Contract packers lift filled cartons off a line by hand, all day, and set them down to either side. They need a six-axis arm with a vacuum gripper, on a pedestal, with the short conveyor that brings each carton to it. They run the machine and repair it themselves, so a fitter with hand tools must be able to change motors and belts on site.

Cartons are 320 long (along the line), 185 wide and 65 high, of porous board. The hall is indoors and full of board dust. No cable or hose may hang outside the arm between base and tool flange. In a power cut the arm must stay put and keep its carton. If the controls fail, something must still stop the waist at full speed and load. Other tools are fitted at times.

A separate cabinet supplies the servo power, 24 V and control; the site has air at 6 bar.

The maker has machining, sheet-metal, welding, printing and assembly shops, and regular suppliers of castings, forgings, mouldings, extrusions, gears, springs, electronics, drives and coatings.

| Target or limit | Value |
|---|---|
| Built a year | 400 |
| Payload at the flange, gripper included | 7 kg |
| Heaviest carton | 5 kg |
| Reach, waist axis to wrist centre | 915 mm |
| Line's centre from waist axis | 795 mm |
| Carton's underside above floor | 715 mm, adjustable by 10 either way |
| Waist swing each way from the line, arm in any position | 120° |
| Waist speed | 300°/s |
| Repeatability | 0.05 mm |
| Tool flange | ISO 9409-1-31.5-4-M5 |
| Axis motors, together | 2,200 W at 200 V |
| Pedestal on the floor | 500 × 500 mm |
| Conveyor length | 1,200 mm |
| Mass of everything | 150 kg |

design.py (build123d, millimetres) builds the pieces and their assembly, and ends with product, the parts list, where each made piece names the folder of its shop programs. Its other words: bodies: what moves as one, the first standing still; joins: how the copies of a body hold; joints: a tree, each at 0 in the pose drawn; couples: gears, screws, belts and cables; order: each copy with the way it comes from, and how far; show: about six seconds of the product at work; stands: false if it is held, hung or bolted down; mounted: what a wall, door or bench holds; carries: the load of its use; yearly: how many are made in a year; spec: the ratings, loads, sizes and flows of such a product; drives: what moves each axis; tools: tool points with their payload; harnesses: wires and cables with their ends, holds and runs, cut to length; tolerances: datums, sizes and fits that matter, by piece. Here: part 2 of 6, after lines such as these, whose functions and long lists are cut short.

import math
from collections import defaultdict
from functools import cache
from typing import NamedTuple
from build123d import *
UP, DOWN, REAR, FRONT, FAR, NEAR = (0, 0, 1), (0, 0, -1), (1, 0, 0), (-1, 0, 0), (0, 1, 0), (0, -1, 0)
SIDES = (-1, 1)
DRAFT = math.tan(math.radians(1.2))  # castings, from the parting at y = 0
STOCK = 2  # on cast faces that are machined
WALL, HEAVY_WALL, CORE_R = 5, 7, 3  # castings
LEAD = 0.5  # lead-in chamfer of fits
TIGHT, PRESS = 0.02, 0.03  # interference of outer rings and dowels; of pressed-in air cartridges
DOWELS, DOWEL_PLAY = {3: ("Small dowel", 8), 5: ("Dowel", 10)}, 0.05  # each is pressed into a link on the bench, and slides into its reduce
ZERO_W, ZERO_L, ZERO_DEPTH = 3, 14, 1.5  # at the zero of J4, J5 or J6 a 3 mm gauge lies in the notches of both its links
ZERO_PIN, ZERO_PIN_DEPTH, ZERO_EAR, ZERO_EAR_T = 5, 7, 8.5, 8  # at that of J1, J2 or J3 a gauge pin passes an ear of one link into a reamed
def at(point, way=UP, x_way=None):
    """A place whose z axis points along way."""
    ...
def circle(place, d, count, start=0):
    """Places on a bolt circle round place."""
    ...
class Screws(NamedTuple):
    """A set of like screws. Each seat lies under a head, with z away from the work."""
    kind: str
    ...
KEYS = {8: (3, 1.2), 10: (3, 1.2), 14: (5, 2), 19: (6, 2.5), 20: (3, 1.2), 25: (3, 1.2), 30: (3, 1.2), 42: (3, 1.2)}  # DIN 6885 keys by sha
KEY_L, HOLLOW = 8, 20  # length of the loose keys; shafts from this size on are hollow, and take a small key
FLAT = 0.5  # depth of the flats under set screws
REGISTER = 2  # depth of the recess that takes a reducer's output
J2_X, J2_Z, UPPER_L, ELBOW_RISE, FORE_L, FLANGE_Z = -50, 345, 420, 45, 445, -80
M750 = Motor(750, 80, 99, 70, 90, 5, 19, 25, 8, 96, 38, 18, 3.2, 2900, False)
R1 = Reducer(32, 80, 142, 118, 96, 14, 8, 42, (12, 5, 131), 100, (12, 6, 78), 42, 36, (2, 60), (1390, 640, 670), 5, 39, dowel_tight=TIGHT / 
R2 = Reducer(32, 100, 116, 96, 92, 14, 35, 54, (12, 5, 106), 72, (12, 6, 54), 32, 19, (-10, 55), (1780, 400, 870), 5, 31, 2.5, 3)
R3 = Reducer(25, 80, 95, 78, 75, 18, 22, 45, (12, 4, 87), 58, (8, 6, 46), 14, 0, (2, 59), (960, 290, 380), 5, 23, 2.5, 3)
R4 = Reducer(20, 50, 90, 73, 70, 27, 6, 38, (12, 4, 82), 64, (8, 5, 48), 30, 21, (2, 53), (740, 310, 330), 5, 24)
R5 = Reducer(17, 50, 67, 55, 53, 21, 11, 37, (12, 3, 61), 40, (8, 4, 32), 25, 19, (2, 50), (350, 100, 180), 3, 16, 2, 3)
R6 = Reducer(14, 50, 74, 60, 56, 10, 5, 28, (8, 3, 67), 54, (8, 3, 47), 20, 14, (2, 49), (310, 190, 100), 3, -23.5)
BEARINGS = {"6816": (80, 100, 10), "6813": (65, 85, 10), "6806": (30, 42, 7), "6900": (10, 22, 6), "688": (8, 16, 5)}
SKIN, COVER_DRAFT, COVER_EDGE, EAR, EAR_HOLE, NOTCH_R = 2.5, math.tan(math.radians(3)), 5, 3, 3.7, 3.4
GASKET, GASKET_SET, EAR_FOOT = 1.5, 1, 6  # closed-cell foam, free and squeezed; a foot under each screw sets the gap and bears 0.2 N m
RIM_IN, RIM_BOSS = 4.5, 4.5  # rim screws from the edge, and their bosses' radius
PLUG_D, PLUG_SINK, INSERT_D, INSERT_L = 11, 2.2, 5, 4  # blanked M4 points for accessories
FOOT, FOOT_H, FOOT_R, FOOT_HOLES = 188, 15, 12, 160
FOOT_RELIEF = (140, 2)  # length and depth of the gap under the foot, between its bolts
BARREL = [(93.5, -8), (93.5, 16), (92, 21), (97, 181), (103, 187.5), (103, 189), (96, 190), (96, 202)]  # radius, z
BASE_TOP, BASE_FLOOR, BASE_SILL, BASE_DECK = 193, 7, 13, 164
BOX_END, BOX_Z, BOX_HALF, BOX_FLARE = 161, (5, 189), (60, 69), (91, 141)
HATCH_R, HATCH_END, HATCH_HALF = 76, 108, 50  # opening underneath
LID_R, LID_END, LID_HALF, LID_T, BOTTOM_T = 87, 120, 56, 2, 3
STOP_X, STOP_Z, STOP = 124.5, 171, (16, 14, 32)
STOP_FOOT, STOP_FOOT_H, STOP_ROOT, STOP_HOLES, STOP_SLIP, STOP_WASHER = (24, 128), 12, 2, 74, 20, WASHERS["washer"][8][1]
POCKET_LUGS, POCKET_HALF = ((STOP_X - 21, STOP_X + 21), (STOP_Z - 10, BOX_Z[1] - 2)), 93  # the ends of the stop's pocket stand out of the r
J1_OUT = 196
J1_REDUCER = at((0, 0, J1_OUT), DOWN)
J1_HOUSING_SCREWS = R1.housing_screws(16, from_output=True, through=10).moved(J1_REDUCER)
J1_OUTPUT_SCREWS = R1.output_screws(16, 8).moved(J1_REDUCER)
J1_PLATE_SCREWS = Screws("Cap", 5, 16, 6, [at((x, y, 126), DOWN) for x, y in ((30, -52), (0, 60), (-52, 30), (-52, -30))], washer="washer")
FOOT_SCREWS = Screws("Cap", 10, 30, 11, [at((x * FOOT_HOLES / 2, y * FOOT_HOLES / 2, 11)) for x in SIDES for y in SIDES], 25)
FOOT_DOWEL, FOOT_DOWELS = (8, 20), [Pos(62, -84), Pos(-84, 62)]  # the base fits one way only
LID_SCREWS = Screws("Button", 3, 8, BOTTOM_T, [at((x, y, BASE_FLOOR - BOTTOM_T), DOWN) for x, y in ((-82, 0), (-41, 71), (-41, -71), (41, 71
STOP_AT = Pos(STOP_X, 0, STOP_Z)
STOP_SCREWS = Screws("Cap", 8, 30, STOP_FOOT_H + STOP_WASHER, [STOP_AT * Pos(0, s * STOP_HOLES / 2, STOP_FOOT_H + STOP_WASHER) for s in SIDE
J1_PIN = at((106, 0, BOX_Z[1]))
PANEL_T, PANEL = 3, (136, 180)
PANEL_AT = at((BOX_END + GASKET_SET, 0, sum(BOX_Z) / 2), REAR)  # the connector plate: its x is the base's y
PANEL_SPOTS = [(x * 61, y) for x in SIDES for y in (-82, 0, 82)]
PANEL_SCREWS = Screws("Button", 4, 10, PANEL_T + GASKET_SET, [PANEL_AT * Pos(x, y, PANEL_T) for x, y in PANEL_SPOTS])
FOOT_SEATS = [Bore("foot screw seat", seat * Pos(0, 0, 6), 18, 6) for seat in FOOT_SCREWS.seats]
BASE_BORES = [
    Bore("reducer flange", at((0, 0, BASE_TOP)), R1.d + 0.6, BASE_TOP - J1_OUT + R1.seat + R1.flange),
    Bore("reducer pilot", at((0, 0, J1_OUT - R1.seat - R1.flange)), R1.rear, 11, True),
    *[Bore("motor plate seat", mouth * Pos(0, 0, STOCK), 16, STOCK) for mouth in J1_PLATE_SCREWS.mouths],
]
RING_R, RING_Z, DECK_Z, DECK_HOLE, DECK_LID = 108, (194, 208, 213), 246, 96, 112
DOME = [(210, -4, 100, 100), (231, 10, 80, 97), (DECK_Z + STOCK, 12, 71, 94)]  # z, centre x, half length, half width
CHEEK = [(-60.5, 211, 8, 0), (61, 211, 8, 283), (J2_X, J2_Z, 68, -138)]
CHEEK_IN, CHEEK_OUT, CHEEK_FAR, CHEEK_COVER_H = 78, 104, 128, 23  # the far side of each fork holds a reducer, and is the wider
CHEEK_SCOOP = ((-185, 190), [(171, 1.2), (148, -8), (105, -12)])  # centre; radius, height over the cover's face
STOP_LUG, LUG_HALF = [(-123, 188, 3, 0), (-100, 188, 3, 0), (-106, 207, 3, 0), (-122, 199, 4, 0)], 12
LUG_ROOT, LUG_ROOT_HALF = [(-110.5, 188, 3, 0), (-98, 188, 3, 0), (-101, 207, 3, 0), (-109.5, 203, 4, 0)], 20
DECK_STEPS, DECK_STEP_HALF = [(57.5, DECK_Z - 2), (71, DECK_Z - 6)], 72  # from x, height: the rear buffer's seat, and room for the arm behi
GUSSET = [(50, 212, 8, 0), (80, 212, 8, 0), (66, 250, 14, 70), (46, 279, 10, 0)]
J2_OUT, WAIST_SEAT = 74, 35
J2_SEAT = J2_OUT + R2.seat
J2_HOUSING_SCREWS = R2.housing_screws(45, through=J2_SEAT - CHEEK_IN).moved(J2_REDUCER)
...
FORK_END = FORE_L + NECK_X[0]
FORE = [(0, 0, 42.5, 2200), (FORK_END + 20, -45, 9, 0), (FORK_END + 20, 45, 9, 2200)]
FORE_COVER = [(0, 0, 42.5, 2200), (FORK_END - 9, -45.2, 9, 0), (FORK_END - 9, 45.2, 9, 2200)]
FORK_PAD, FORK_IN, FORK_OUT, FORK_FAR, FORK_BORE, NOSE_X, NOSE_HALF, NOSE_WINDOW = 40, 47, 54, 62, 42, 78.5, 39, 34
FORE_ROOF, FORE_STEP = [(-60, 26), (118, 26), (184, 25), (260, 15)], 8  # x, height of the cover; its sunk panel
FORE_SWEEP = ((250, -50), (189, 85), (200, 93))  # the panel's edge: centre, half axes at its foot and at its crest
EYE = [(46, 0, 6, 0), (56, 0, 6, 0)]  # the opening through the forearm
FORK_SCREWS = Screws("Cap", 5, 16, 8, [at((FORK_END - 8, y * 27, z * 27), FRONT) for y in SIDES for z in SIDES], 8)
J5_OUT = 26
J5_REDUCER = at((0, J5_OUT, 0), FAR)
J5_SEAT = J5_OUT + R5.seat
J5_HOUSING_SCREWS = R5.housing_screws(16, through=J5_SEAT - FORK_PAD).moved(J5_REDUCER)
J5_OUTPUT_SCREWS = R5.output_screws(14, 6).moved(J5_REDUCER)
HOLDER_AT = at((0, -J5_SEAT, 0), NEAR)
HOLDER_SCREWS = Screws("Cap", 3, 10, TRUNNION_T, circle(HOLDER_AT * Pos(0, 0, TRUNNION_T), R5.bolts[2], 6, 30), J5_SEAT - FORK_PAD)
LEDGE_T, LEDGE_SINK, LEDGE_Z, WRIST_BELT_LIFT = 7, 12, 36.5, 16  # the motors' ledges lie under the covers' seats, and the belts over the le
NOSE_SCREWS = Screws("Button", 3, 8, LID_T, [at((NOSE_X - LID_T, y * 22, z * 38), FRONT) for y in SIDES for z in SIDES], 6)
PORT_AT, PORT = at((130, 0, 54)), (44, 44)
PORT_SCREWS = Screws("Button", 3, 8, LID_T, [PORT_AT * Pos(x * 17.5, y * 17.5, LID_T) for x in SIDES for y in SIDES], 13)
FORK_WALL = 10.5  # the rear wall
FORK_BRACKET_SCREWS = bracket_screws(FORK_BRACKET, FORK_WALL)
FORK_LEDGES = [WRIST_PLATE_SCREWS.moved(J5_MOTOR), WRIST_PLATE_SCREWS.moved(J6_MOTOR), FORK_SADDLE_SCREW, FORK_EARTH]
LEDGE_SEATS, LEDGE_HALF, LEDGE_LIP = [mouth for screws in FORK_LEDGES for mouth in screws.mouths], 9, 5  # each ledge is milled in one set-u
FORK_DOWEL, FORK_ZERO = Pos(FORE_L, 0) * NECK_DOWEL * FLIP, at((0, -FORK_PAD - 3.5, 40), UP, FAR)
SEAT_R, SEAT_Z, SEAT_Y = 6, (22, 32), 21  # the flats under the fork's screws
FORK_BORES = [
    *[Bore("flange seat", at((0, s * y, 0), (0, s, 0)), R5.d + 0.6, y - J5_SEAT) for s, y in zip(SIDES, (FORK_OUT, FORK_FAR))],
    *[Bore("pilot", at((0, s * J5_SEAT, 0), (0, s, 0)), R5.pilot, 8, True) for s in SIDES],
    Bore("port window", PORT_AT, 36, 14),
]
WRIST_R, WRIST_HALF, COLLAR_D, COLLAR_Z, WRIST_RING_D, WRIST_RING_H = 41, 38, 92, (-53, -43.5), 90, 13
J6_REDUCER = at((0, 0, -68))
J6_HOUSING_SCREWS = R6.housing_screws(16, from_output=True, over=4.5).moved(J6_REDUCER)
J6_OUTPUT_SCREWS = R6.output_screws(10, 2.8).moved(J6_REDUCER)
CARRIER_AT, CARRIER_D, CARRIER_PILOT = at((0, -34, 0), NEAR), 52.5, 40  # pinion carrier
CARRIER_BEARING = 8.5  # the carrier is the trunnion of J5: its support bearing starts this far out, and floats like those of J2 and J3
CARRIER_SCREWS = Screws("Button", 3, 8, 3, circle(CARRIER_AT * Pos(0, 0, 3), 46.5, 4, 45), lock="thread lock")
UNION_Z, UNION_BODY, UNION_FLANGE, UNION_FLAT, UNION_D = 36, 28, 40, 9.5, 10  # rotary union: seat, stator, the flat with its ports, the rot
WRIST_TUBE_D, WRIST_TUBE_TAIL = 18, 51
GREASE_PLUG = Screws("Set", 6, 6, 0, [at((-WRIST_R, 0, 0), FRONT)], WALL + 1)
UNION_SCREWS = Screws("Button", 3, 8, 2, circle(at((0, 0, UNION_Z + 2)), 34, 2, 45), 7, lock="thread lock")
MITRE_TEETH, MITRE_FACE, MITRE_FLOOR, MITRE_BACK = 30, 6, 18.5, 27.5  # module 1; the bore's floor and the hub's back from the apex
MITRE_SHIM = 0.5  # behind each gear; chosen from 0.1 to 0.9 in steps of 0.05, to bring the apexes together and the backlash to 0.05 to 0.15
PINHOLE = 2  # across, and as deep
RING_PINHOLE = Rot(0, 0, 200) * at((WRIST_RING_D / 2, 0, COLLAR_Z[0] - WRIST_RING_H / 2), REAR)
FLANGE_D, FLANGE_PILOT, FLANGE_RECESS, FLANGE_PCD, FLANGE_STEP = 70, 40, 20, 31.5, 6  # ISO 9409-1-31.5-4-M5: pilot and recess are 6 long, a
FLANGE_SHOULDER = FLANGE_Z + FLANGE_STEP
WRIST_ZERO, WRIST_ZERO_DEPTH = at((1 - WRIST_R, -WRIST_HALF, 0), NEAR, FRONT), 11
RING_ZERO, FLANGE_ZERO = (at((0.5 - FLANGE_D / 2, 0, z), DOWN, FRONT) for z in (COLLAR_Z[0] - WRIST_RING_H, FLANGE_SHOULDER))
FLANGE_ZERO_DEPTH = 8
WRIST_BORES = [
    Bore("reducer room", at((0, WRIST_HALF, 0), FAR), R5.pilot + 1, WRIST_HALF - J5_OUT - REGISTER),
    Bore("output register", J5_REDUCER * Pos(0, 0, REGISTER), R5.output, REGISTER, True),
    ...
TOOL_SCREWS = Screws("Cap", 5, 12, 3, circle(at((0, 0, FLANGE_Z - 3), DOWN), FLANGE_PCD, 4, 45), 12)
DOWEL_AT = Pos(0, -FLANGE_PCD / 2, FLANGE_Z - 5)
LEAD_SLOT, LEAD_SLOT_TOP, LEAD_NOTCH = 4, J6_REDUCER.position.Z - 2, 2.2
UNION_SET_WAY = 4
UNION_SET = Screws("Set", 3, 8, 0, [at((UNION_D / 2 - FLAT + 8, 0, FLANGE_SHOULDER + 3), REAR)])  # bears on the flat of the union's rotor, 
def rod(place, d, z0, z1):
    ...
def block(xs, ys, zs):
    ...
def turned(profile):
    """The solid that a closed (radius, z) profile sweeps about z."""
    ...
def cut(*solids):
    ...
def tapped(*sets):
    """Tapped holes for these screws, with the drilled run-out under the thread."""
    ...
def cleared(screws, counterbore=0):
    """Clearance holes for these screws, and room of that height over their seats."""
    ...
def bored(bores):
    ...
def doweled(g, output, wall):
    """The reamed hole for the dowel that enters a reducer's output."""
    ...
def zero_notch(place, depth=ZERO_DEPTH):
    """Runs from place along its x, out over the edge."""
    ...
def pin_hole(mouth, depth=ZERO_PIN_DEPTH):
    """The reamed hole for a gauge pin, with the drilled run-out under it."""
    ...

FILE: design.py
def outline(discs, inset=0.0):
    """The closed line of tangent arcs round the discs, moved in by inset."""
    spans = []
    for (*a, ra, bow), (*b, rb, _) in zip(discs, discs[1:] + discs[:1]):
        a, b = Vector(*a), Vector(*b)
        gap, along = (b - a).length, (b - a).normalized()
        right = Vector(along.Y, -along.X)
        if bow:
            run = ((bow - ra) ** 2 - (bow - rb) ** 2 + gap**2) / (2 * gap)
            centre = a + along * run - right * math.copysign(math.sqrt((bow - ra) ** 2 - run**2), bow)
            leave, meet = (a - centre) / (bow - ra), (b - centre) / (bow - rb)
            edge = Edge.make_three_point_arc(*(centre + n * (bow - inset) for n in (leave, (leave + meet).normalized(), meet)))
        else:
            lean = (ra - rb) / gap
            leave = meet = along * lean + right * math.sqrt(1 - lean**2)
            edge = Edge.make_line(a + leave * (ra - inset), b + meet * (rb - inset))
        spans.append((leave, edge, meet))
    edges = []
    for k, (x, y, r, _) in enumerate(discs):
        first, last = spans[k - 1][2], spans[k][0]
        turn = math.degrees(math.atan2(first.cross(last).Z, first.dot(last)))
        middle = first.rotate(Axis.Z, (turn % 360 if r > 0 else turn) / 2)
        edges += [Edge.make_three_point_arc(*(Vector(x, y) + n * (r - inset) for n in (first, middle, last))), spans[k][1]]
    return Wire(edges)


def oblong(xs, ys, r):
    """Discs for a rectangle with round corners."""
    (x0, x1), (y0, y1) = xs, ys
    return [(x0 + r, y0 + r, r, 0), (x1 - r, y0 + r, r, 0), (x1 - r, y1 - r, r, 0), (x0 + r, y1 - r, r, 0)]


def tapered(discs, *levels):
    """A solid through the outline at each (z, inset)."""
    return Solid.make_loft([Pos(0, 0, z) * outline(discs, inset) for z, inset in levels], ruled=True)


def slab(discs, half, inset=0.0, far=None):
    """A side outline carried across to y = +-half, or from -half to far, drafted from the parting."""
    return Plane.XZ * tapered(discs, *[(-y, inset + abs(y) * DRAFT) for y in (far or half, 0, -half)])


def zero_ear(mouth, root):
    """The ear round a gauge pin's hole, from the parting to its mouth on the far side; root is its other end, seen from the hole."""
    x, y, z = mouth.position
    return slab([(x + root[0], z + root[1], ZERO_EAR + 2, 0), (x, z, ZERO_EAR, 0)], WALL, far=y)


def across(discs, ys, inset=0.0):
    """A side outline carried straight across between two values of y."""
    return Solid.extrude(Plane.XZ.offset(-min(ys)) * Face(outline(discs, inset)), (0, max(ys) - min(ys), 0))


def wedge(xs, zs, half):
    """A box of these sizes at y = +-half that grows toward the parting: the drafted stock on machined ends."""
    def section(y, more):
        return Wire.make_polygon([(xs[0] - more, y, zs[0] - more), (xs[1] + more, y, zs[0] - more), (xs[1] + more, y, zs[1] + more), (xs[0] - more, y, zs[1] + more)])
    return Solid.make_loft([section(-half, 0), section(0, half * DRAFT), section(half, 0)], ruled=True)


def round_sides(solid, r):
    groups = solid.edges().group_by(Axis.Y)
    return solid.fillet(r, groups[0] + groups[-1])


def peg(x, z, d, ys):
    return rod(at((x, 0, z), FAR), d, min(ys), max(ys))


# ---------------------------------------------------------------- covers

class Cover:
    """A pair of side covers: their outline, the distances of the near and the far seat from the middle, and their screws."""

    def __init__(self, discs, seats, height, screws, plugs):
        self.discs, self.seats, self.height, self.plugs, self.inset = discs, seats, height, plugs, seats[0] * DRAFT
        line, edge = outline(discs, self.inset + RIM_IN), outline(discs, self.inset)
        self.spots = [line.closest_points(Vertex(x, z, 0))[0] for x, z in screws]
        self.outward = [(edge.closest_points(Vertex(*p))[0] - p).normalized() for p in self.spots]

    def y(self, side, over=0):
        """The y of what lies so far over that side's seat."""
        return side * (self.seats[side > 0] + over)

    def place(self, side):
        return at((0, self.y(side, GASKET_SET), 0), (0, side, 0))

    def screws(self, side):
        return Screws("Cap", 3, 10, EAR + GASKET_SET, [at((p.X, self.y(side, GASKET_SET + EAR), p.Y), (0, side, 0)) for p in self.spots], lock="nylon patch")

    def plug_screws(self, side):
        return Screws("Button", 4, 4, 0, [at((x, self.y(side, GASKET_SET + self.height - PLUG_SINK), z), (0, side, 0)) for x, z in self.plugs])

    def bosses(self, side, floor):
        """The casting's bosses for the rim screws."""
        return [across([(p.X, p.Y, RIM_BOSS, 0), (p.X + 3 * n.X, p.Y + 3 * n.Y, RIM_BOSS + 1.5, 0)], (side * floor, self.y(side, STOCK))) for p, n in zip(self.spots, self.outward)]


SHOULDER_COVER = Cover(CHEEK, (CHEEK_OUT, CHEEK_FAR), CHEEK_COVER_H, [(-66, 205), (-73, 274), (-112, 337), (-80, 400), (-5, 393), (42, 313), (67, 205)], [(-18, 283), (7, 283)])
ARM_COVER = Cover(TINE, (TINE_OUT, TINE_FAR), TINE_COVER_H, [(-246, 66), (-189, 14), (-235, -35), (-420, -50), (-472, -5), (-428, 50)], [(-288, 54), (-287, 11)])
FOREARM_COVER = Cover(FORE_COVER, (FORK_OUT, FORK_FAR), FORE_ROOF[0][1], [(-38, 0), (245, 0), *[(x, s * 50) for x in (-2, 73, 145, 232) for s in SIDES]], [(78, 23), (104, 23)])


def notches(spots, outward, wall, height):
    """The scallops in which a cover's rim screws sit; with wall, the plastic round them."""
    floor = -2 if wall else EAR
    return [tapered([(p.X, p.Y, NOTCH_R, 0), (p.X + 12 * n.X, p.Y + 12 * n.Y, NOTCH_R + 2, 0)], (floor, -wall), (height, -wall - 0.6 * DRAFT * (height - floor))) for p, n in zip(spots, outward)]


def ears(spots):
    add([rod(Pos(p), EAR_FOOT, -GASKET_SET, 1) for p in spots])
    cut(*[rod(Pos(p), EAR_HOLE, -GASKET_SET, EAR + 1) for p in spots])


def cover_form(cover, wall, cutter):
    """A cover's drafted body less cutter, with its edge rounded; with wall, the room inside it."""
    top = cover.height - wall + (cover is FOREARM_COVER)
    with BuildPart() as form:
        add(tapered(cover.discs, (0, cover.inset + wall), (top, cover.inset + wall + top * COVER_DRAFT)))
        cut(cutter)
        crown = [edge for face in form.faces() if face.normal_at().Z > 0.5 for edge in face.edges()]
        fillet([edge for edge in crown if crown.count(edge) == 1], COVER_EDGE - wall)
    return form.part


def cover_details(cover, form, wall):
    with BuildPart() as body:
        add(form)
        cut(*notches(cover.spots, cover.outward, wall, cover.height + 1))
        floor = cover.height - PLUG_SINK
        if wall:
            r, boss = PLUG_D / 2 + 2, INSERT_D / 2 + 2.2
            plug = turned([(0, floor - INSERT_L - 2.5), (boss, floor - INSERT_L - 2.5), (boss + 0.2, floor - 2), (r, floor - 2), (r + 0.3, floor + 2), (0, floor + 2)])
        else:
            ears(cover.spots)
            plug = turned([(0, floor - INSERT_L - 1), (INSERT_D / 2, floor - INSERT_L - 1), (INSERT_D / 2, floor), (PLUG_D / 2 - 0.3, floor), (PLUG_D / 2, floor + 3), (0, floor + 3)])
        cut(*[Pos(x, y) * plug for x, y in cover.plugs])
    return body.part


def scoop(centre, points, height):
    """A hollow band round centre, as on the shoulder and arm covers."""
    (r0, z0), _, (r1, z1) = points
    arc = Edge.make_three_point_arc(*[(-r, 0, height + z) for r, z in points])
    rest = Wire.make_polygon([(-r1, 0, height + z1), (-r1, 0, height + 9), (-r0, 0, height + 9), (-r0, 0, height + z0)], close=False)
    return Pos(*centre) * Solid.revolve(Face(Wire([arc, *rest.edges()])), 360, Axis.Z)


@cache
def shoulder_cover_body(wall=0.0):
    return cover_details(SHOULDER_COVER, cover_form(SHOULDER_COVER, wall, scoop(*CHEEK_SCOOP, CHEEK_COVER_H - wall)), wall)


@cache
def arm_cover_body(wall=0.0):
    with BuildPart() as body:
        add(cover_form(ARM_COVER, wall, scoop(*TINE_SCOOP, TINE_COVER_H - wall)))
        if not wall:
            cut(Pos(*TINE_DIMPLE, TINE_COVER_H - 0.4) * Solid.make_cone(1.2, 2.2, 1))
    return cover_details(ARM_COVER, body.part, wall)


@cache
def forearm_cover_body(wall=0.0):
    def over_roof(drop):
        line = [(x, -70, z - drop) for x, z in FORE_ROOF]
        return Solid.extrude(Face(Wire.make_polygon([*line, (line[-1][0], -70, 40), (line[0][0], -70, 40)])), (0, 140, 0))

    top, (centre, foot, crest) = FOREARM_COVER.height, FORE_SWEEP
    rings = [Pos(*centre, top - FORE_STEP * (1 - t) - 1.3 * wall) * Wire([Edge.make_ellipse(*(a + (b - a) * t for a, b in zip(foot, crest)))]) for t in (-2.5, 1.6)]
    with BuildPart() as body:
        add(cover_form(FOREARM_COVER, wall, over_roof(wall)))
        cut(Solid.make_loft(rings, ruled=True))
        add(cover_form(FOREARM_COVER, wall, over_roof(wall + FORE_STEP)))
        cut(tapered(EYE, (-1, -wall), (top - 6, -wall - 0.4), (top, -wall - 6.4)) if wall else tapered(EYE, (-1, 0), (top - 5, -0.4), (top + 1, -6.4)))
    return cover_details(FOREARM_COVER, body.part, wall)


def shell_of(body, mirrored=False):
    with BuildPart() as shell:
        add(body().mirror(Plane.XZ) if mirrored else body())
        cut(body(SKIN).mirror(Plane.XZ) if mirrored else body(SKIN))
    return shell.part


def make_near_shoulder_cover():
    return shell_of(shoulder_cover_body)


def make_far_shoulder_cover():
    return shell_of(shoulder_cover_body, mirrored=True)


def make_near_arm_cover():
    return shell_of(arm_cover_body)


def make_far_arm_cover():
    return shell_of(arm_cover_body, mirrored=True)


def make_near_forearm_cover():
    return shell_of(forearm_cover_body)


def make_far_forearm_cover():
    return shell_of(forearm_cover_body, mirrored=True)


CAP_AT = at((ELBOW_SEAM + GASKET_SET, 0, 0), REAR)


@cache
def elbow_cap_body(wall=0.0):
    """Stands on z = 0; its x and y are the elbow's y and z."""
    seam, half = CAP_AT.position.X, ELBOW_HALF - 0.3 - wall
    with BuildPart() as form:
        add(across(CAP, (-70, 70), wall))
        with BuildSketch(Plane.XY.offset(-80)):
            Polygon(*[(x, s * (half - (x - seam) * CAP_TAPER)) for x, s in ((-20, -1), (130, -1), (130, 1), (-20, 1))], align=None)
        extrude(amount=200, mode=Mode.INTERSECT)
        fillet([edge for edge in form.edges() if abs(edge.center().Y) > 30], ELBOW_EDGE - wall)
        split(bisect_by=Plane.YZ.offset(seam))
    spots = [Vector(*spot) for spot in CAP_SPOTS]
    outward = [Vector(math.copysign(1, p.X), 0 if abs(p.X) > 50 else math.copysign(1, p.Y)).normalized() for p in spots]
    with BuildPart() as body:
        add(CAP_AT.inverse() * form.part)
        cut(*notches(spots, outward, wall, 58))
        if not wall:
            ears(spots)
    return body.part


def make_elbow_cap():
    return shell_of(elbow_cap_body)


# ---------------------------------------------------------------- castings
# Each is its skin, with stock on the faces that are machined, less its core, less the machining.

def box_form(wall, end):
    """The rear box, which flares toward the connector plate."""
    (narrow, wide), (start, stop) = BOX_HALF, BOX_FLARE
    side = [(40, narrow - wall), (start + 7, narrow - wall), (stop - 9, wide - wall), (end + 20, wide - wall)]
    low, high = (BASE_SILL, BOX_Z[1] - 1 - wall) if wall else (BOX_Z[0] + wide * DRAFT, BOX_Z[1] - wide * DRAFT)
    with BuildPart() as box:
        with BuildSketch() as plan:
            Polygon(*[(x, -y) for x, y in side], *side[::-1], align=None)
            fillet(plan.vertices().filter_by_position(Axis.X, start, stop), 60)
        extrude(amount=200)
        add(block((0, 300), (-90, 90), (low, high)) if wall else wedge((0, 300), (low, high), wide + 1), mode=Mode.INTERSECT)
        long = [e for e in box.edges() if abs(e.center().Y) > 50 and e.bounding_box().size.X > 1]
        fillet([e for e in long if e.center().Z > 100], 8 - wall)
        if not wall:
            fillet([e for e in box.edges() if abs(e.center().Y) > 50 and e.bounding_box().size.X > 1 and e.center().Z < 20], 3)
        add(block((0, end), (-90, 90), (0, 200)) if wall else wedge((0, end), (-20, 220), wide + 1), mode=Mode.INTERSECT)
    return box.part


def keyhole(r, end, half):
    """The outline of the opening under the base, and of its lid."""
    with BuildSketch() as shape:
        Circle(r)
        with Locations((end / 2, 0)):
            RectangleRounded(end, 2 * half, 8.5)
    return shape.sketch


@cache
def base_skin():
    half = FOOT / 2
    with BuildPart() as skin:
        with BuildSketch(Plane.XY.offset(-8)) as plan:
            Polygon(*[(s * x, s * y) for s in SIDES for x, y in ((half - 1, -half), (half + 1, 0), (half - 1, half))], align=None)
            fillet([v for v in plan.vertices() if abs(v.Y) > 1], FOOT_R)
        extrude(amount=30)
        add(wedge((-150, 150), (-20, FOOT_H - 1), half + 1), mode=Mode.INTERSECT)
        add(turned([(0, BARREL[0][1]), *BARREL, (0, BARREL[-1][1])]))
        add([slab(oblong((x - 9, x + 9), (-12, 24), 5), half + 1) for x in (-34, 34)])  # datum pads
        add(wedge((-150, 150), (-STOCK, BASE_TOP + STOCK), 105), mode=Mode.INTERSECT)
        add(box_form(0, BOX_END + STOCK))
        add(slab(oblong(*POCKET_LUGS, 6), POCKET_HALF))
    return skin.part


@cache
def base_core():
    well = R1.d / 2 - STOCK
    with BuildPart() as core:
        add(turned([(0, BASE_SILL), (86, BASE_SILL), (91, 180), (89, 186), (79, 186), (77, BASE_DECK), (R1.rear / 2 - STOCK, BASE_DECK), (R1.rear / 2 - STOCK, 176), (well, 176), (well, 240), (0, 240)]))
        fillet([edge for edge in core.edges().filter_by(GeomType.CIRCLE) if edge.radius > 78], CORE_R)
        add(box_form(HEAVY_WALL - 0.5, BOX_END - 11) - rod(Pos(), 158, BASE_DECK, 200))
        cut(*[rod(mouth, 14, -40, STOCK) for mouth in J1_PLATE_SCREWS.mouths], STOP_AT * tapered(stop_foot(STOP_SLIP), (-HEAVY_WALL, -5), (STOP_FOOT_H, -8)))
        cut(*[rod(mouth, 18, -STOP_SCREWS.through, 0) for mouth in STOP_SCREWS.mouths], rod(J1_PIN, 14, -ZERO_PIN_DEPTH - HEAVY_WALL, 0))
        width, height = WAIST_LEDGE
        cut(WAIST_BRACKET * block((-6, 50), (-width / 2, width / 2), (-height, STOCK)))
        extrude(Plane.XY.offset(-40) * keyhole(HATCH_R, HATCH_END, HATCH_HALF), amount=41 + BASE_SILL)
        extrude(Plane(PANEL_AT).offset(-13) * panel_opening(), amount=60)
    return core.part


def panel_opening():
    with BuildSketch() as opening:
        RectangleRounded(PANEL[0] - 12, PANEL[1] - 14, 4)
        with Locations(PANEL_SPOTS):
            Circle(7, mode=Mode.SUBTRACT)
    return opening.sketch


def stop_foot(travel=0):
    width, length = STOP_FOOT
    return [(0, s * ((length - width) / 2 + travel), width / 2, 0) for s in SIDES]


def stop_pocket():
    return STOP_AT * outline(stop_foot(STOP_SLIP), -0.3)


def make_base():
    with BuildPart() as base:
        add(base_skin())
        cut(base_core())
        add(block((-150, BOX_END), (-150, 150), (0, BASE_TOP)), mode=Mode.INTERSECT)
        extrude(keyhole(LID_R + 0.5, LID_END + 0.5, LID_HALF + 0.5), amount=BASE_FLOOR, mode=Mode.SUBTRACT)
        extrude(Face(stop_pocket()), amount=BASE_TOP - STOP_Z, dir=UP, mode=Mode.SUBTRACT)
        cut(block([s * FOOT_RELIEF[0] / 2 for s in SIDES], (-150, 150), (0, FOOT_RELIEF[1])))
        bored(BASE_BORES + FOOT_SEATS)
        cleared(FOOT_SCREWS)
        cut(*[rod(place, FOOT_DOWEL[0] + 0.1, 0, FOOT_H + 2) for place in FOOT_DOWELS])
        pin_hole(J1_PIN)
        tapped(J1_HOUSING_SCREWS, J1_PLATE_SCREWS, LID_SCREWS, STOP_SCREWS, PANEL_SCREWS, WAIST_BRACKET_SCREWS)
    return base.part


def dome(wall=0.0):
    rows = [(J1_OUT + 8 + STOCK, *DOME[0][1:]), (DOME[1][0] - 3, *DOME[1][1:]), (DECK_Z - DECK_SCREWS.through, *DOME[2][1:])] if wall else DOME
    return Solid.make_loft([Pos(x, 0, z) * Rot(0, 0, 90) * Wire([Edge.make_ellipse(b - wall + 0.5, a - wall)]) for z, x, a, b in rows])


@cache
def turntable():
    low, edge, top = RING_Z
    with BuildPart() as table:
        add(turned([(0, low - 8), (RING_R, low - 8), (RING_R, edge), (RING_R - 4, top - 1), (90, top + 0.5), (0, top + 0.5)]))
        add([slab(STOP_LUG, LUG_HALF), slab(LUG_ROOT, LUG_ROOT_HALF)])
        add(slab(oblong((98, 115), (185, low + J1_EAR_T), 2), 6))  # the ear for J1's gauge pin
        add(wedge((-150, 150), (low - STOCK, 300), RING_R + 1), mode=Mode.INTERSECT)
        add(dome())
        add(round_sides(slab(oblong((-64, 64), (206, 226), 8), CHEEK_IN + 5), 3))  # ties the cheeks together
    return table.part


@cache
def cheeks():
    """Both cheeks with their rear gussets, as one block."""
    return slab(CHEEK, CHEEK_OUT + STOCK, far=CHEEK_FAR + STOCK) + round_sides(slab(GUSSET, CHEEK_IN + 9), 4) + zero_ear(J2_EAR, (0, -10))


@cache
def shoulder_core():
    with BuildPart() as core:
        for s in SIDES:
            add(across(CHEEK, (s * (CHEEK_IN + HEAVY_WALL + 1), SHOULDER_COVER.y(s, 40)), SHOULDER_COVER.inset + WALL))
            cut(*SHOULDER_COVER.bosses(s, CHEEK_IN), peg(J2_X, J2_Z, 128, (0, s * (J2_SEAT + STOCK))))
        cut(SHOULDER_BRACKET * block((-6, 5), (-12, 12), (-9, STOCK)), rod(SHOULDER_EARTH.mouths[0], 12, -9, STOCK))
        add(dome(HEAVY_WALL) & block((-150, 150), (-CHEEK_IN, CHEEK_IN), (0, 300)))
        cut(across(oblong((56, 150), (DECK_STEPS[1][1] - HEAVY_WALL, 300), CORE_R), (-CHEEK_IN, CHEEK_IN)))
        add(across(oblong((-26, 17), (212, 239), 8), (-95, 95)))  # cable windows
        add([rod(Pos(), DECK_HOLE, 230, 270), rod(Pos(), 30, 160, 220), peg(J2_X, J2_Z, R2.pilot - 2 * STOCK, (-95, 95))])
    return core.part


def deck_step(x, z):
    return Pos(0, 0, z) * outline(oblong((x, 150), (-DECK_STEP_HALF, DECK_STEP_HALF), 10))


def make_shoulder():
    with BuildPart() as shoulder:
        add(cheeks())
        cut(block((-150, 150), (-CHEEK_IN, CHEEK_IN), (180, 450)))
        add(turntable())
        cut(shoulder_core())
        add(block((-150, 150), (-CHEEK_OUT, CHEEK_FAR), (RING_Z[0], 450)), mode=Mode.INTERSECT)
        for x, z in DECK_STEPS:
            extrude(Face(deck_step(x, z)), amount=10, dir=UP, mode=Mode.SUBTRACT)
        bored(SHOULDER_BORES)
        doweled(R1, J1_REDUCER, J1_OUTPUT_SCREWS.grip)
        cleared(J1_OUTPUT_SCREWS)
        cut(*[rod(place, TOOLING_D, -25, 0) for place in TOOLING_HOLES])
        pin_hole(J1_EAR, J1_EAR_T)
        pin_hole(J2_EAR, ZERO_EAR_T)
        tapped(J2_HOUSING_SCREWS, J2_TRUNNION_SCREWS, DECK_SCREWS, SHOULDER_BRACKET_SCREWS, SHOULDER_EARTH, *map(SHOULDER_COVER.screws, SIDES))
    return shoulder.part


def arm_form(wall):
    """The upper arm from its hub to the fork: it narrows to a waist and swells again under the covers."""
    line = [(-r, half - wall) for r, half in ARM_WAIST]
    with BuildPart() as flanks:
        with BuildSketch():
            with BuildLine():
                Line((0, line[0][1]), line[0])
                Spline(*line[:3], tangents=[(-1, -1), (-1, 0)])
                Spline(*line[2:], tangents=[(-1, 0), (-1, 0)])
                Polyline(line[-1], (-330, line[-1][1]), (-330, 0))
                mirror(about=Plane.XZ)
                Line((0, line[0][1]), (0, -line[0][1]))
            make_face()
        revolve(axis=Axis.Y)
    with BuildPart() as form:
        add(slab(ARM, TINE_OUT + 6, wall))
        split(bisect_by=Plane.YZ.offset(TINE[0][0] - 20))
        add(Pos(TINE[0][0], 0, TINE[0][1]) * flanks.part, mode=Mode.INTERSECT)
        sides = [edge for face in form.faces() if abs(face.center().Y) > 55 for edge in face.edges()]
        fillet([e for e in sides if sides.count(e) == 1 and e.center().X > TINE[0][0] - 19], ARM_EDGE - wall)
        split(bisect_by=Plane.YZ.offset(TINE[0][0]))
    return form.part


@cache
def upper_arm_skin():
    with BuildPart() as skin:
        add(arm_form(0))
        add([slab(TINE, TINE_OUT + STOCK, far=TINE_FAR + STOCK), zero_ear(J3_EAR, (10, 0))])
        x, half, z = ARM_LUG.position
        add(slab([(x, z - 8, 9, 0), (x, z, 6, 0)], half))
        add([slab(oblong((x - ARM_PAD, x + ARM_PAD), (z - ARM_PAD, z + ARM_PAD), 3), ARM_PAD_HALF) for x, z in ARM_PADS])
    return skin.part


def crotch(more):
    """The room in which the elbow swings, with a relief for the folded forearm."""
    half = TINE_IN + more
    return across(CROTCH, (-half, half), -more)

@cache
def upper_arm_core():
    floor = TINE_IN + WALL
    with BuildPart() as core:
        add(arm_form(HEAVY_WALL))
        add(across(TINE, (-TINE_OUT - 40, TINE_FAR + 40), ARM_COVER.inset + WALL - 0.5))
        cut(crotch(WALL), across(TINE, (TINE_IN, floor), -14))
        for s in SIDES:
            cut(*ARM_COVER.bosses(s, floor - 1), peg(-UPPER_L, 0, 106, (0, s * (J3_SEAT + STOCK))))
        cut(peg(0, 0, 130, (HUB_RING_Y, 90)), peg(0, 0, 130, (-90, HUB_WALL - HUB_HALF)), peg(0, 0, 130, (-70, HUB_LANDS - HUB_HALF)) & block((-28, 70), (-90, 0), (-70, 70)))
        way = (BEARINGS["6816"][2] - 1 - HUB_HALF, -40)
        add(block((-60, MOTOR_WAY), way, (-MOTOR_WAY, MOTOR_WAY)) & peg(0, 0, M750.corners + 5, way))
        under = TINE_IN - J3_MOTOR.position.Y
        add([J3_MOTOR * block((-33, 33), (-32, 32), (under - 7, 0)), J3_MOTOR * block((-15, 15), (0, 42), (under - 7, 0))])
        cut(*[rod(m, 13, under, STOCK) for m in J3_PLATE_SCREWS.mouths], rod(ARM_SADDLE, 9, -8, STOCK), rod(J2_PIN, 13, -ZERO_PIN_DEPTH - HEAVY_WALL, 0))
        cut(*[RAIL_AT * block((-4, 4), (s * (RAIL_HOLES / 2 - 6), s * 60), (-RAIL_SCREWS.through, 0)) for s in SIDES])
        add(peg(0, 0, 106, (30, 70)) & across(oblong((-42, 42), (-42, 42), 4), (30, 70)))
        add([peg(0, 0, 111, (HUB_PLATE_Y + STOCK, 120)), peg(0, 0, 96, (-120, way[0])), peg(-UPPER_L, 0, R3.pilot - 2 * STOCK, (-80, 80))])
        add(crotch(0))
    return core.part


def make_upper_arm():
    with BuildPart() as arm:
        add(upper_arm_skin())
        cut(upper_arm_core())
        add(block((-500, GATE_FLAT), (-TINE_OUT, TINE_FAR), (-100, 100)), mode=Mode.INTERSECT)
        bored(UPPER_BORES)
        cut(rod(ARM_LUG, TOOLING_D, -25, 1))
        pin_hole(J2_PIN)
        pin_hole(J3_EAR, ZERO_EAR_T)
        tapped(ARM_PLUGS, HUB_SCREWS, J3_HOUSING_SCREWS, J3_TRUNNION_SCREWS, J3_PLATE_SCREWS, RAIL_SCREWS, ARM_SADDLE_SCREW, *map(ARM_COVER.screws, SIDES))
    return arm.part


def elbow_form(wall):
    barrel = oblong((ELBOW_FRONT - 40, 100), (NOSE_LOW, ELBOW_Z[1]), 20)
    return round_sides(slab(barrel, ELBOW_HALF - wall, wall), ELBOW_EDGE - wall) + round_sides(slab(BELLY, ELBOW_HALF - wall, wall), ELBOW_EDGE - wall)


@cache
def elbow_skin():
    with BuildPart() as skin:
        add(elbow_form(0))
        add(slab(oblong((ELBOW_FRONT - MARK_L, ELBOW_FRONT + MARK_L), (NOSE_LOW - MARK_H, 0), 2), MARK_HALF))
        add(wedge((ELBOW_FRONT - STOCK, ELBOW_SEAM + STOCK), (-100, 150), ELBOW_HALF + 1), mode=Mode.INTERSECT)
        (x0, y0), (x1, y1) = NOSE_TAPER
        flank = [(-150, y0), (x0, y0), (2 * x1 - x0, 2 * y1 - y0), (-150, 2 * y1 - y0)]
        cut(*[Solid.extrude(Face(Wire.make_polygon([(x, s * y, -80) for x, y in flank])), (0, 0, 200)) for s in SIDES])
        add([at((J3_MARK[0], s * (ELBOW_HALF - 1), J3_MARK[1]), (0, s, 0)) * Solid.make_cone(7, 6.3, 1.5) for s in SIDES])  # zero marks
    return skin.part


@cache
def elbow_core():
    with BuildPart() as core:
        add(elbow_form(WALL))
        add(block((J4_SEAT + BULKHEAD, ELBOW_SEAM + 25), (-70, 70), (-100, 150)) + block((ELBOW_FRONT, 0), (-70, 70), (-100, NOSE_LOW + 2)), mode=Mode.INTERSECT)
        depth, r = J4_SEAT + BULKHEAD - ELBOW_FRONT - HEAVY_WALL, CORNER_POCKETS[1] / 2
        pocket = turned([(0, -2), (r, -2), (r - 0.7, depth - 2), (r - 2.5, depth), (0, depth)])
        add([place * pocket for place in circle(at((J4_SEAT + BULKHEAD, 0, ELBOW_RISE), FRONT), CORNER_POCKETS[0], 4, 45)])
        cut(peg(0, 0, 90, (J3_OUT - 7 - STOCK, 70)), peg(0, 0, 96, (-70, 14 - ELBOW_HALF)), rod(J3_PIN, 13, -ZERO_PIN_DEPTH - HEAVY_WALL, 0))
        cut(*[rod(m, 12, -36, STOCK) for m in J4_PLATE_SCREWS.mouths])
        cut(*[rod(m, 11, -14, STOCK + 2) for m in CAP_SCREWS.mouths], *[place * block((-5, 12), (-12, 12), (-ELBOW_PAD, STOCK + 2)) for place in ELBOW_BRACKETS.values()])
        cut(ELBOW_EARTH.mouths[0] * block((-6, 12), (-6, 6), (-ELBOW_EARTH.through, STOCK + 2)))
        add([rod(J4_REDUCER, R4.d - 2 * STOCK, -30, J4_SEAT - J4_OUT - STOCK), rod(J4_REDUCER, R4.rear - 2 * STOCK, 0, 50)])
        add([peg(0, 0, 79, (-100, -30)), peg(0, 0, 30, (30, 100))])
    return core.part


def make_elbow_housing():
    with BuildPart() as elbow:
        add(elbow_skin())
        cut(elbow_core())
        add(block((ELBOW_FRONT, ELBOW_SEAM), (-70, 70), (-100, 150)), mode=Mode.INTERSECT)
        bored(ELBOW_BORES)
        cleared(J3_OUTPUT_SCREWS)
        doweled(R3, J3_OUTPUT, J3_OUTPUT_SCREWS.grip)
        zero_notch(ELBOW_ZERO, 2 * ZERO_DEPTH)
        pin_hole(J3_PIN)
        tapped(J4_HOUSING_SCREWS, J4_PLATE_SCREWS, CAP_SCREWS, *ELBOW_BRACKET_SCREWS, ELBOW_EARTH)
    return elbow.part


def neck_section(wall):
    """Eight sides with round corners. The flanks lean in from the parting at mid height."""
    half, corner = NECK_HALF - wall, NECK_CORNER - 0.4 * wall
    side = [(corner, -half), (half - 1.5, -corner), (half, 0), (half - 1.5, corner), (corner, half)]
    with BuildSketch() as section:
        Polygon(*side, *[(-y, -z) for y, z in side], align=None)
        fillet([v for v in section.vertices() if abs(v.Y) > 1], 11 - wall)
    return section.sketch


@cache
def neck_skin():
    front, rear = NECK_X
    with BuildPart() as skin:
        extrude(Plane.YZ.offset(front - 10) * neck_section(0), amount=rear - front + 20)
        add(tapered(oblong((rear - MARK_L, rear + MARK_L), (-MARK_HALF, MARK_HALF), 2), (NECK_HALF - 1, 0), (NECK_HALF + MARK_H, 0.3)))
        add(Rot(90, 0, 0) * wedge((front - STOCK, rear + STOCK), (-70, 70), NECK_HALF + 1), mode=Mode.INTERSECT)
    return skin.part


@cache
def neck_core():
    front, floor = NECK_X[0] + FORK_SCREWS.through, NECK_X[1] - NECK_WALL
    with BuildPart() as core:
        extrude(Plane.YZ.offset(front) * neck_section(HEAVY_WALL), amount=floor - front)
        fillet([edge for group in core.edges().group_by(Axis.X)[::2] for edge in group], CORE_R)
        cut(at((floor, 0, 0), FRONT) * Solid.make_cone(NECK_BOSS / 2, NECK_BOSS / 2 - 4, floor - NECK_FLOOR))
        add(rod(at((front, 0, 0), FRONT), SPIGOT - 2 * STOCK, 0, 70))
        add(rod(J4_OUTPUT, TUBE_D - 2 * STOCK, -12, 40))
    return core.part


def make_forearm_neck():
    with BuildPart() as neck:
        add(neck_skin())
        cut(neck_core())
        add(block(NECK_X, (-70, 70), (-70, 70)), mode=Mode.INTERSECT)
        bored(NECK_BORES)
        cleared(J4_OUTPUT_SCREWS)
        doweled(R4, J4_OUTPUT, J4_OUTPUT_SCREWS.grip)
        cut(rod(NECK_DOWEL, 5 - TIGHT, -FORK_SCREWS.through, 0))
        zero_notch(NECK_ZERO, 2 * ZERO_DEPTH)
        tapped(FORK_SCREWS.moved(Pos(-FORE_L, 0, 0)))
    return neck.part


@cache
def fork_skin():
    with BuildPart() as skin:
        add(slab(FORE, FORK_OUT + STOCK, far=FORK_FAR + STOCK))
        add(slab(oblong((FORK_END - 4 - MARK_L, FORK_END - 4), [s * (PORT_AT.position.Z + MARK_H) for s in SIDES], 2), MARK_HALF))
        add(wedge((-60, FORK_END + STOCK), (-70, 70), FORK_FAR + STOCK + 1), mode=Mode.INTERSECT)
        add(rod(at((FORK_END, 0, 0), REAR), SPIGOT + 2 * STOCK, 0, 10) & wedge((0, FORK_END + SPIGOT_L + STOCK), (-70, 70), 36))
        x, _, z = PORT_AT.position
        add(slab(oblong((x - PORT[0] / 2 - 1, x + PORT[0] / 2 + 1), (40, z + STOCK), 1.5), PORT[1] / 2 + 0.5))
    return skin.part


def ledge_stock():
    """The pads that are milled off the fork's ledges. They stand clear of the wall, so that the cutter runs out."""
    return [seat * block((-LEDGE_HALF, LEDGE_HALF), (-LEDGE_LIP, LEDGE_LIP), (0, STOCK)) for seat in LEDGE_SEATS]


@cache
def fork_core():
    bay, prints = (NOSE_X + NOSE_SCREWS.through, FORK_END - FORK_WALL), [FOREARM_COVER.y(s, 16) for s in SIDES]
    with BuildPart() as core:
        add(block((-70, NOSE_X - STOCK), (-FORK_IN, FORK_IN), (-75, 75)))
        cut(*[across([(0, 0, 40, 0), (NOSE_X + 10, 0, 29, 0)], (s * FORK_PAD, s * 60)) for s in SIDES])
        add(across(FORE, prints, FOREARM_COVER.inset + WALL - 1) & block(bay, prints, (-70, 70)))
        pocket = (FORK_OUT - STOCK, prints[1])  # cores out the far tine round the eye
        add((across(FORE, pocket, FOREARM_COVER.inset + WALL - 1) & block((30, bay[0] + 1), pocket, (-70, 70))) - peg(0, 0, R5.d + 2 * WALL, prints) - across(EYE, prints, -WALL))
        cut(*[boss for s in SIDES for boss in FOREARM_COVER.bosses(s, abs(FOREARM_COVER.y(s, -LEDGE_SINK))) if boss.center().X > (60 if s > 0 else 100)])
        for seat in LEDGE_SEATS:
            x, y, z = seat.position
            cut(block((x - LEDGE_HALF, x + LEDGE_HALF), (y, y - math.copysign(LEDGE_T, y)), (z - math.copysign(LEDGE_LIP, z), math.copysign(60, z))))
        cut(*ledge_stock())
        add(block((NOSE_X - 5, bay[0] + 1), (-NOSE_WINDOW, NOSE_WINDOW), (-NOSE_WINDOW, NOSE_WINDOW)))
        add(peg(0, 0, R5.pilot - 2 * STOCK, prints))
        add([peg(0, 0, R5.d - 2 * STOCK, (s * (J5_SEAT + STOCK), y)) for s, y in zip(SIDES, prints)])
        add(across(EYE, prints))
    return core.part


def make_forearm_fork():
    end = at((FORK_END, 0, 0), REAR)
    r = SPIGOT / 2 - 0.015
    with BuildPart() as fork:
        add(fork_skin())
        cut(fork_core())
        add(block((-60, FORK_END), (-FORK_OUT, FORK_FAR), (-70, 70)) + end * turned([(0, 0), (r, 0), (r, SPIGOT_L), (0, SPIGOT_L)]), mode=Mode.INTERSECT)
        cut(PORT_AT * block((-25, 25), (-25, 25), (0, 9)), block((NOSE_X - 3, NOSE_X), (-NOSE_HALF, NOSE_HALF), (-60, 60)), rod(end, FORK_BORE, -FORK_WALL, 5))
        seat = FORK_END - FORK_SCREWS.grip - SEAT_R
        cut(*[across([(seat, v * z, SEAT_R, 0) for z in SEAT_Z], (s * SEAT_Y, s * 70)) for s in SIDES for v in SIDES])
        cut(*ledge_stock())
        bored(FORK_BORES)
        cleared(FORK_SCREWS)
        cut(rod(FORK_DOWEL, 5 + DOWEL_PLAY, -FORK_WALL, 0))
        zero_notch(FORK_ZERO * Pos(0, 0, 1), ZERO_DEPTH + 1)
        tapped(J5_HOUSING_SCREWS, HOLDER_SCREWS, NOSE_SCREWS, PORT_SCREWS, FORK_BRACKET_SCREWS, *FORK_LEDGES, *map(FOREARM_COVER.screws, SIDES))
    return fork.part


@cache
def wrist_skin():
    low, high = COLLAR_Z
    with BuildPart() as skin:
        add(round_sides(slab([(0, 0, WRIST_R, 0), (0, -70, WRIST_R, 0)], WRIST_HALF), 10))
        add(turned([(0, -70), (COLLAR_D / 2 - 2, -70), (COLLAR_D / 2 - 2, high + 2), (58, -16), (58, 50), (0, 50)]), mode=Mode.INTERSECT)
        add(turned([(0, -70), (COLLAR_D / 2, -70), (COLLAR_D / 2, high - 0.5), (38, high + 1), (0, high + 1)]))
        add(wedge((-60, 60), (low - STOCK, 60), WRIST_HALF), mode=Mode.INTERSECT)
    return skin.part


@cache
def wrist_core():
    with BuildPart() as core:
        add(round_sides(peg(0, 0, 2 * (WRIST_R - WALL - 1), (-24, J5_OUT - J5_OUTPUT_SCREWS.grip - STOCK)), 4))
        cut(block((-30, 30), (-30, 30), (UNION_Z - UNION_SCREWS.through, 50)))
        add([peg(0, 0, CARRIER_PILOT - 2 * STOCK, (-60, 0)), rod(Pos(), 34, -50, 0), rod(Pos(), R6.rear - 2 * STOCK, -80, COLLAR_Z[0] + 12)])
        add([peg(0, 0, WRIST_TUBE_D - 2 * STOCK, (0, 40)), peg(0, 0, R5.pilot - 3, (J5_OUT + REGISTER + STOCK, 60))])
    return core.part


def make_wrist_housing():
    with BuildPart() as wrist:
        add(wrist_skin())
        cut(wrist_core())
        split(bisect_by=Plane.XY.offset(COLLAR_Z[0]))
        bored(WRIST_BORES)
        cleared(J5_OUTPUT_SCREWS)
        doweled(R5, J5_REDUCER, J5_OUTPUT_SCREWS.grip)
        zero_notch(WRIST_ZERO, WRIST_ZERO_DEPTH)
        tapped(J6_HOUSING_SCREWS, CARRIER_SCREWS, UNION_SCREWS, GREASE_PLUG)
    return wrist.part


# ---------------------------------------------------------------- turned pieces

def trunnion_profile(flange, pilot, bearing, reach):
    """Hollow stub that carries a support bearing: its flange seats on z = 0, the bearing lies reach below."""
    bore, _, width = BEARINGS[bearing]
    end, j, p, inside = -reach - width, (bore - JOURNAL_PLAY) / 2, (pilot - TRUNNION_PLAY) / 2, bore / 2 - 2.5
    return [(inside + 1, end), (j - LEAD, end), (j, end + LEAD), (j, TRUNNION_FLOAT - reach), (j + 2.5, TRUNNION_FLOAT - reach), (j + 2.5, -6), (p - LEAD, -6), (p, LEAD - 6), (p, 0), (flange / 2, 0),
            (flange / 2, TRUNNION_T), (inside + 5, TRUNNION_T), (inside, -3), (inside, end + 1)]


PROFILES = {
    "J2 trunnion": trunnion_profile(R2.d, J2_NEAR_PILOT, "6816", J2_SEAT - HUB_HALF),
    "J3 trunnion": trunnion_profile(R3.d, R3.pilot, "6813", J3_SEAT - ELBOW_HALF),
}


def jacking(screws):
    """Two threads between a trunnion's screws, by which it is forced off."""
    return screws._replace(grip=0, through=TRUNNION_T, seats=[Rot(0, 0, 30) * seat for seat in screws.seats[::3]])


def make_j2_trunnion():
    with BuildPart() as trunnion:
        add(turned(PROFILES["J2 trunnion"]))
        cleared(J2_TRUNNION_SCREWS.seen_from(J2_TRUNNION))
        tapped(jacking(J2_TRUNNION_SCREWS.seen_from(J2_TRUNNION)))
    return trunnion.part


def make_j3_trunnion():
    with BuildPart() as trunnion:
        add(turned(PROFILES["J3 trunnion"]))
        cleared(J3_TRUNNION_SCREWS.seen_from(J3_TRUNNION))
        tapped(jacking(J3_TRUNNION_SCREWS.seen_from(J3_TRUNNION)))
    return trunnion.part


def hub_plate_profile():
    r, t, motor, output = HUB_PLATE_D / 2 - 0.015, HUB_HALF - HUB_PLATE_Y, M750.pilot / 2, R2.output / 2
    floor = t - REGISTER - J2_OUTPUT_SCREWS.grip
    return [(motor + LEAD, 0), (r - LEAD, 0), (r, LEAD), (r, t), (output + LEAD, t), (output, t - LEAD), (output, t - REGISTER), (18, t - REGISTER), (18, floor), (motor, floor), (motor, LEAD)]


def make_hub_plate():
    """Joins the J2 output to the upper arm and carries the J2 motor."""
    with BuildPart() as plate:
        add(turned(hub_plate_profile()))
        cleared(J2_OUTPUT_SCREWS.seen_from(J2_MOTOR))
        cleared(HUB_SCREWS.seen_from(J2_MOTOR), 8)
        doweled(R2, J2_MOTOR.inverse() * J2_OUTPUT, J2_OUTPUT_SCREWS.grip)
        tapped(J2_MOTOR_SCREWS)
    return plate.part


def pinion_carrier_profile():
    pilot, journal, seat = CARRIER_PILOT / 2 - 0.015, (BEARINGS["6806"][0] - JOURNAL_PLAY) / 2, (BEARINGS["6900"][1] - TIGHT / 2) / 2
    shoulder = CARRIER_BEARING - TRUNNION_FLOAT
    return [(seat + LEAD, -6), (pilot - LEAD, -6), (pilot, LEAD - 6), (pilot, 0), (CARRIER_D / 2, 0), (CARRIER_D / 2, 3), (16.5, 3), (16.5, shoulder), (journal, shoulder), (journal, 21 - LEAD), (journal - LEAD, 21),
            (seat + LEAD, 21), (seat, 21 - LEAD), (seat, 15), (9.5, 15), (9.5, 0), (seat, 0), (seat, LEAD - 6)]


def make_pinion_carrier():
    with BuildPart() as carrier:
        add(turned(pinion_carrier_profile()))
        cleared(CARRIER_SCREWS.seen_from(CARRIER_AT))
    return carrier.part


def bearing_holder_profile():
    pilot, seat = R5.pilot / 2 - 0.015, (BEARINGS["6806"][1] - TIGHT) / 2
    return [(seat + LEAD, -5), (pilot - LEAD, -5), (pilot, LEAD - 5), (pilot, 0), (R5.d / 2, 0), (R5.d / 2, TRUNNION_T), (19, TRUNNION_T), (19, 2.5), (seat, 2.5), (seat, LEAD - 5)]


def make_bearing_holder():
    with BuildPart() as holder:
        add(turned(bearing_holder_profile()))
        cleared(HOLDER_SCREWS.seen_from(HOLDER_AT))
    return holder.part


PINION_JOURNAL, PINION_SEAT, PINION_STEP = 10.006, 9.99, MITRE_BACK + MITRE_SHIM
PINION_SHAFT = [(0, 14), (4.5, 14), (PINION_SEAT / 2, 14.5), (PINION_SEAT / 2, PINION_STEP), (PINION_JOURNAL / 2, PINION_STEP + 0.2), (PINION_JOURNAL / 2, 55),
                (6.5, 55), (6.5, 57.5), (3.99, 57.5), (3.99, 68), (3.5, 68.5), (0, 68.5)]
PINION_KEYS = [(10, 23), (8, 63)]  # shaft, middle of the key


def flats(rows):
    cut(*[block((r - FLAT, r + 1), (-r, r), zs) for r, *zs in rows])


def key_floor(d, z):
    """The middle of a key seat's floor, with x along the shaft."""
    width, height = KEYS[d]
    return at((d / 2 + height - width, 0, z), REAR, UP)


def key_outline(less=0):
    width = KEYS[8][0]
    return outline([(s * (KEY_L - width) / 2, 0, (width - less) / 2, 0) for s in SIDES])


def make_key():
    with BuildPart() as key:
        extrude(Face(key_outline()), amount=KEYS[8][0], dir=UP)
    return key.part


def key_seats(rows):
    """Closed seats, P9 wide, which grip their keys."""
    cut(*[key_floor(*row) * Solid.extrude(Face(key_outline(TIGHT)), (0, 0, row[0])) for row in rows])


def make_pinion_shaft():
    with BuildPart() as shaft:
        add(turned(PINION_SHAFT))
        key_seats(PINION_KEYS)
    return shaft.part


def tool_flange_profile():
    back, step, r, pilot, recess, output = J6_REDUCER.position.Z, FLANGE_SHOULDER, FLANGE_D / 2, FLANGE_PILOT / 2, FLANGE_RECESS / 2, R6.output / 2
    return [(recess + LEAD, FLANGE_Z), (pilot - LEAD, FLANGE_Z), (pilot, FLANGE_Z + LEAD), (pilot, step), (r - LEAD, step), (r, step + LEAD), (r, back + 1.5),
            (output + LEAD, back + 1.5), (output, back + 1), (output, back), (UNION_D / 2 + LEAD, back), (UNION_D / 2, back - LEAD), (UNION_D / 2, step), (recess, step), (recess, FLANGE_Z + LEAD)]


def lead_slot():
    return [(0, y, LEAD_SLOT / 2, 0) for y in (0, FLANGE_D / 2 + LEAD_SLOT)]


def make_tool_flange():
    with BuildPart() as flange:
        add(turned(tool_flange_profile()))
        cleared(J6_OUTPUT_SCREWS, 3.2)
        tapped(TOOL_SCREWS)
        doweled(R6, J6_REDUCER, FLANGE_STEP)
        zero_notch(FLANGE_ZERO, FLANGE_ZERO_DEPTH)
        extrude(Pos(0, 0, FLANGE_Z) * Face(outline(lead_slot())), amount=LEAD_SLOT_TOP - FLANGE_Z, dir=UP, mode=Mode.SUBTRACT)
        cut(rod(DOWEL_AT, 5, 0, 20), rod(UNION_SET.seats[0], UNION_SET.d, -10, 0), rod(UNION_SET.seats[0], UNION_SET_WAY, 0, 25))
    return flange.part


def wrist_ring_profile():
    top, low, r, bore, seat = COLLAR_Z[0] - 0.4, COLLAR_Z[0] - WRIST_RING_H, WRIST_RING_D / 2, R6.pilot / 2 + 0.1, COLLAR_Z[0] - R6.flange
    return [(bore, low), (r - 2, low), (r, low + 2), (r, top), (R6.d / 2 + 0.3, top), (R6.d / 2 + 0.3, seat), (bore, seat)]


def make_wrist_ring():
    with BuildPart() as ring:
        add(turned(wrist_ring_profile()))
        cleared(J6_HOUSING_SCREWS, 3.5)
        zero_notch(RING_ZERO)
        cut(RING_PINHOLE * turned([(0, 1), (PINHOLE / 2, 1), (PINHOLE / 2, -PINHOLE), (0, -1.3 * PINHOLE)]))
    return ring.part


def guide_tube(seat, wall, length, flange, inside):
    """A tube that snaps into a wall, which lies between its flange at z = 0 and a barb. Gives its profile, and the neck that is sunk into it."""
    r, end = seat / 2, -wall - 0.2
    outside = [(r - 0.5, -length), (r - 0.2, 1 - length), (r - 0.2, end - 1.5), (r + BARB, end - 0.3), (r + BARB, 0), (flange / 2, 0), (flange / 2, 1.5)]
    return outside + inside, (seat + 0.04, end)


BARB = 0.3
WAIST_TUBE, WAIST_NECK = guide_tube(WAIST_SEAT, J1_OUTPUT_SCREWS.grip, 70, 46, [(19, 1.5), (17, 0.5), (15.5, -3), (15.5, -68), (16.5, -70)])
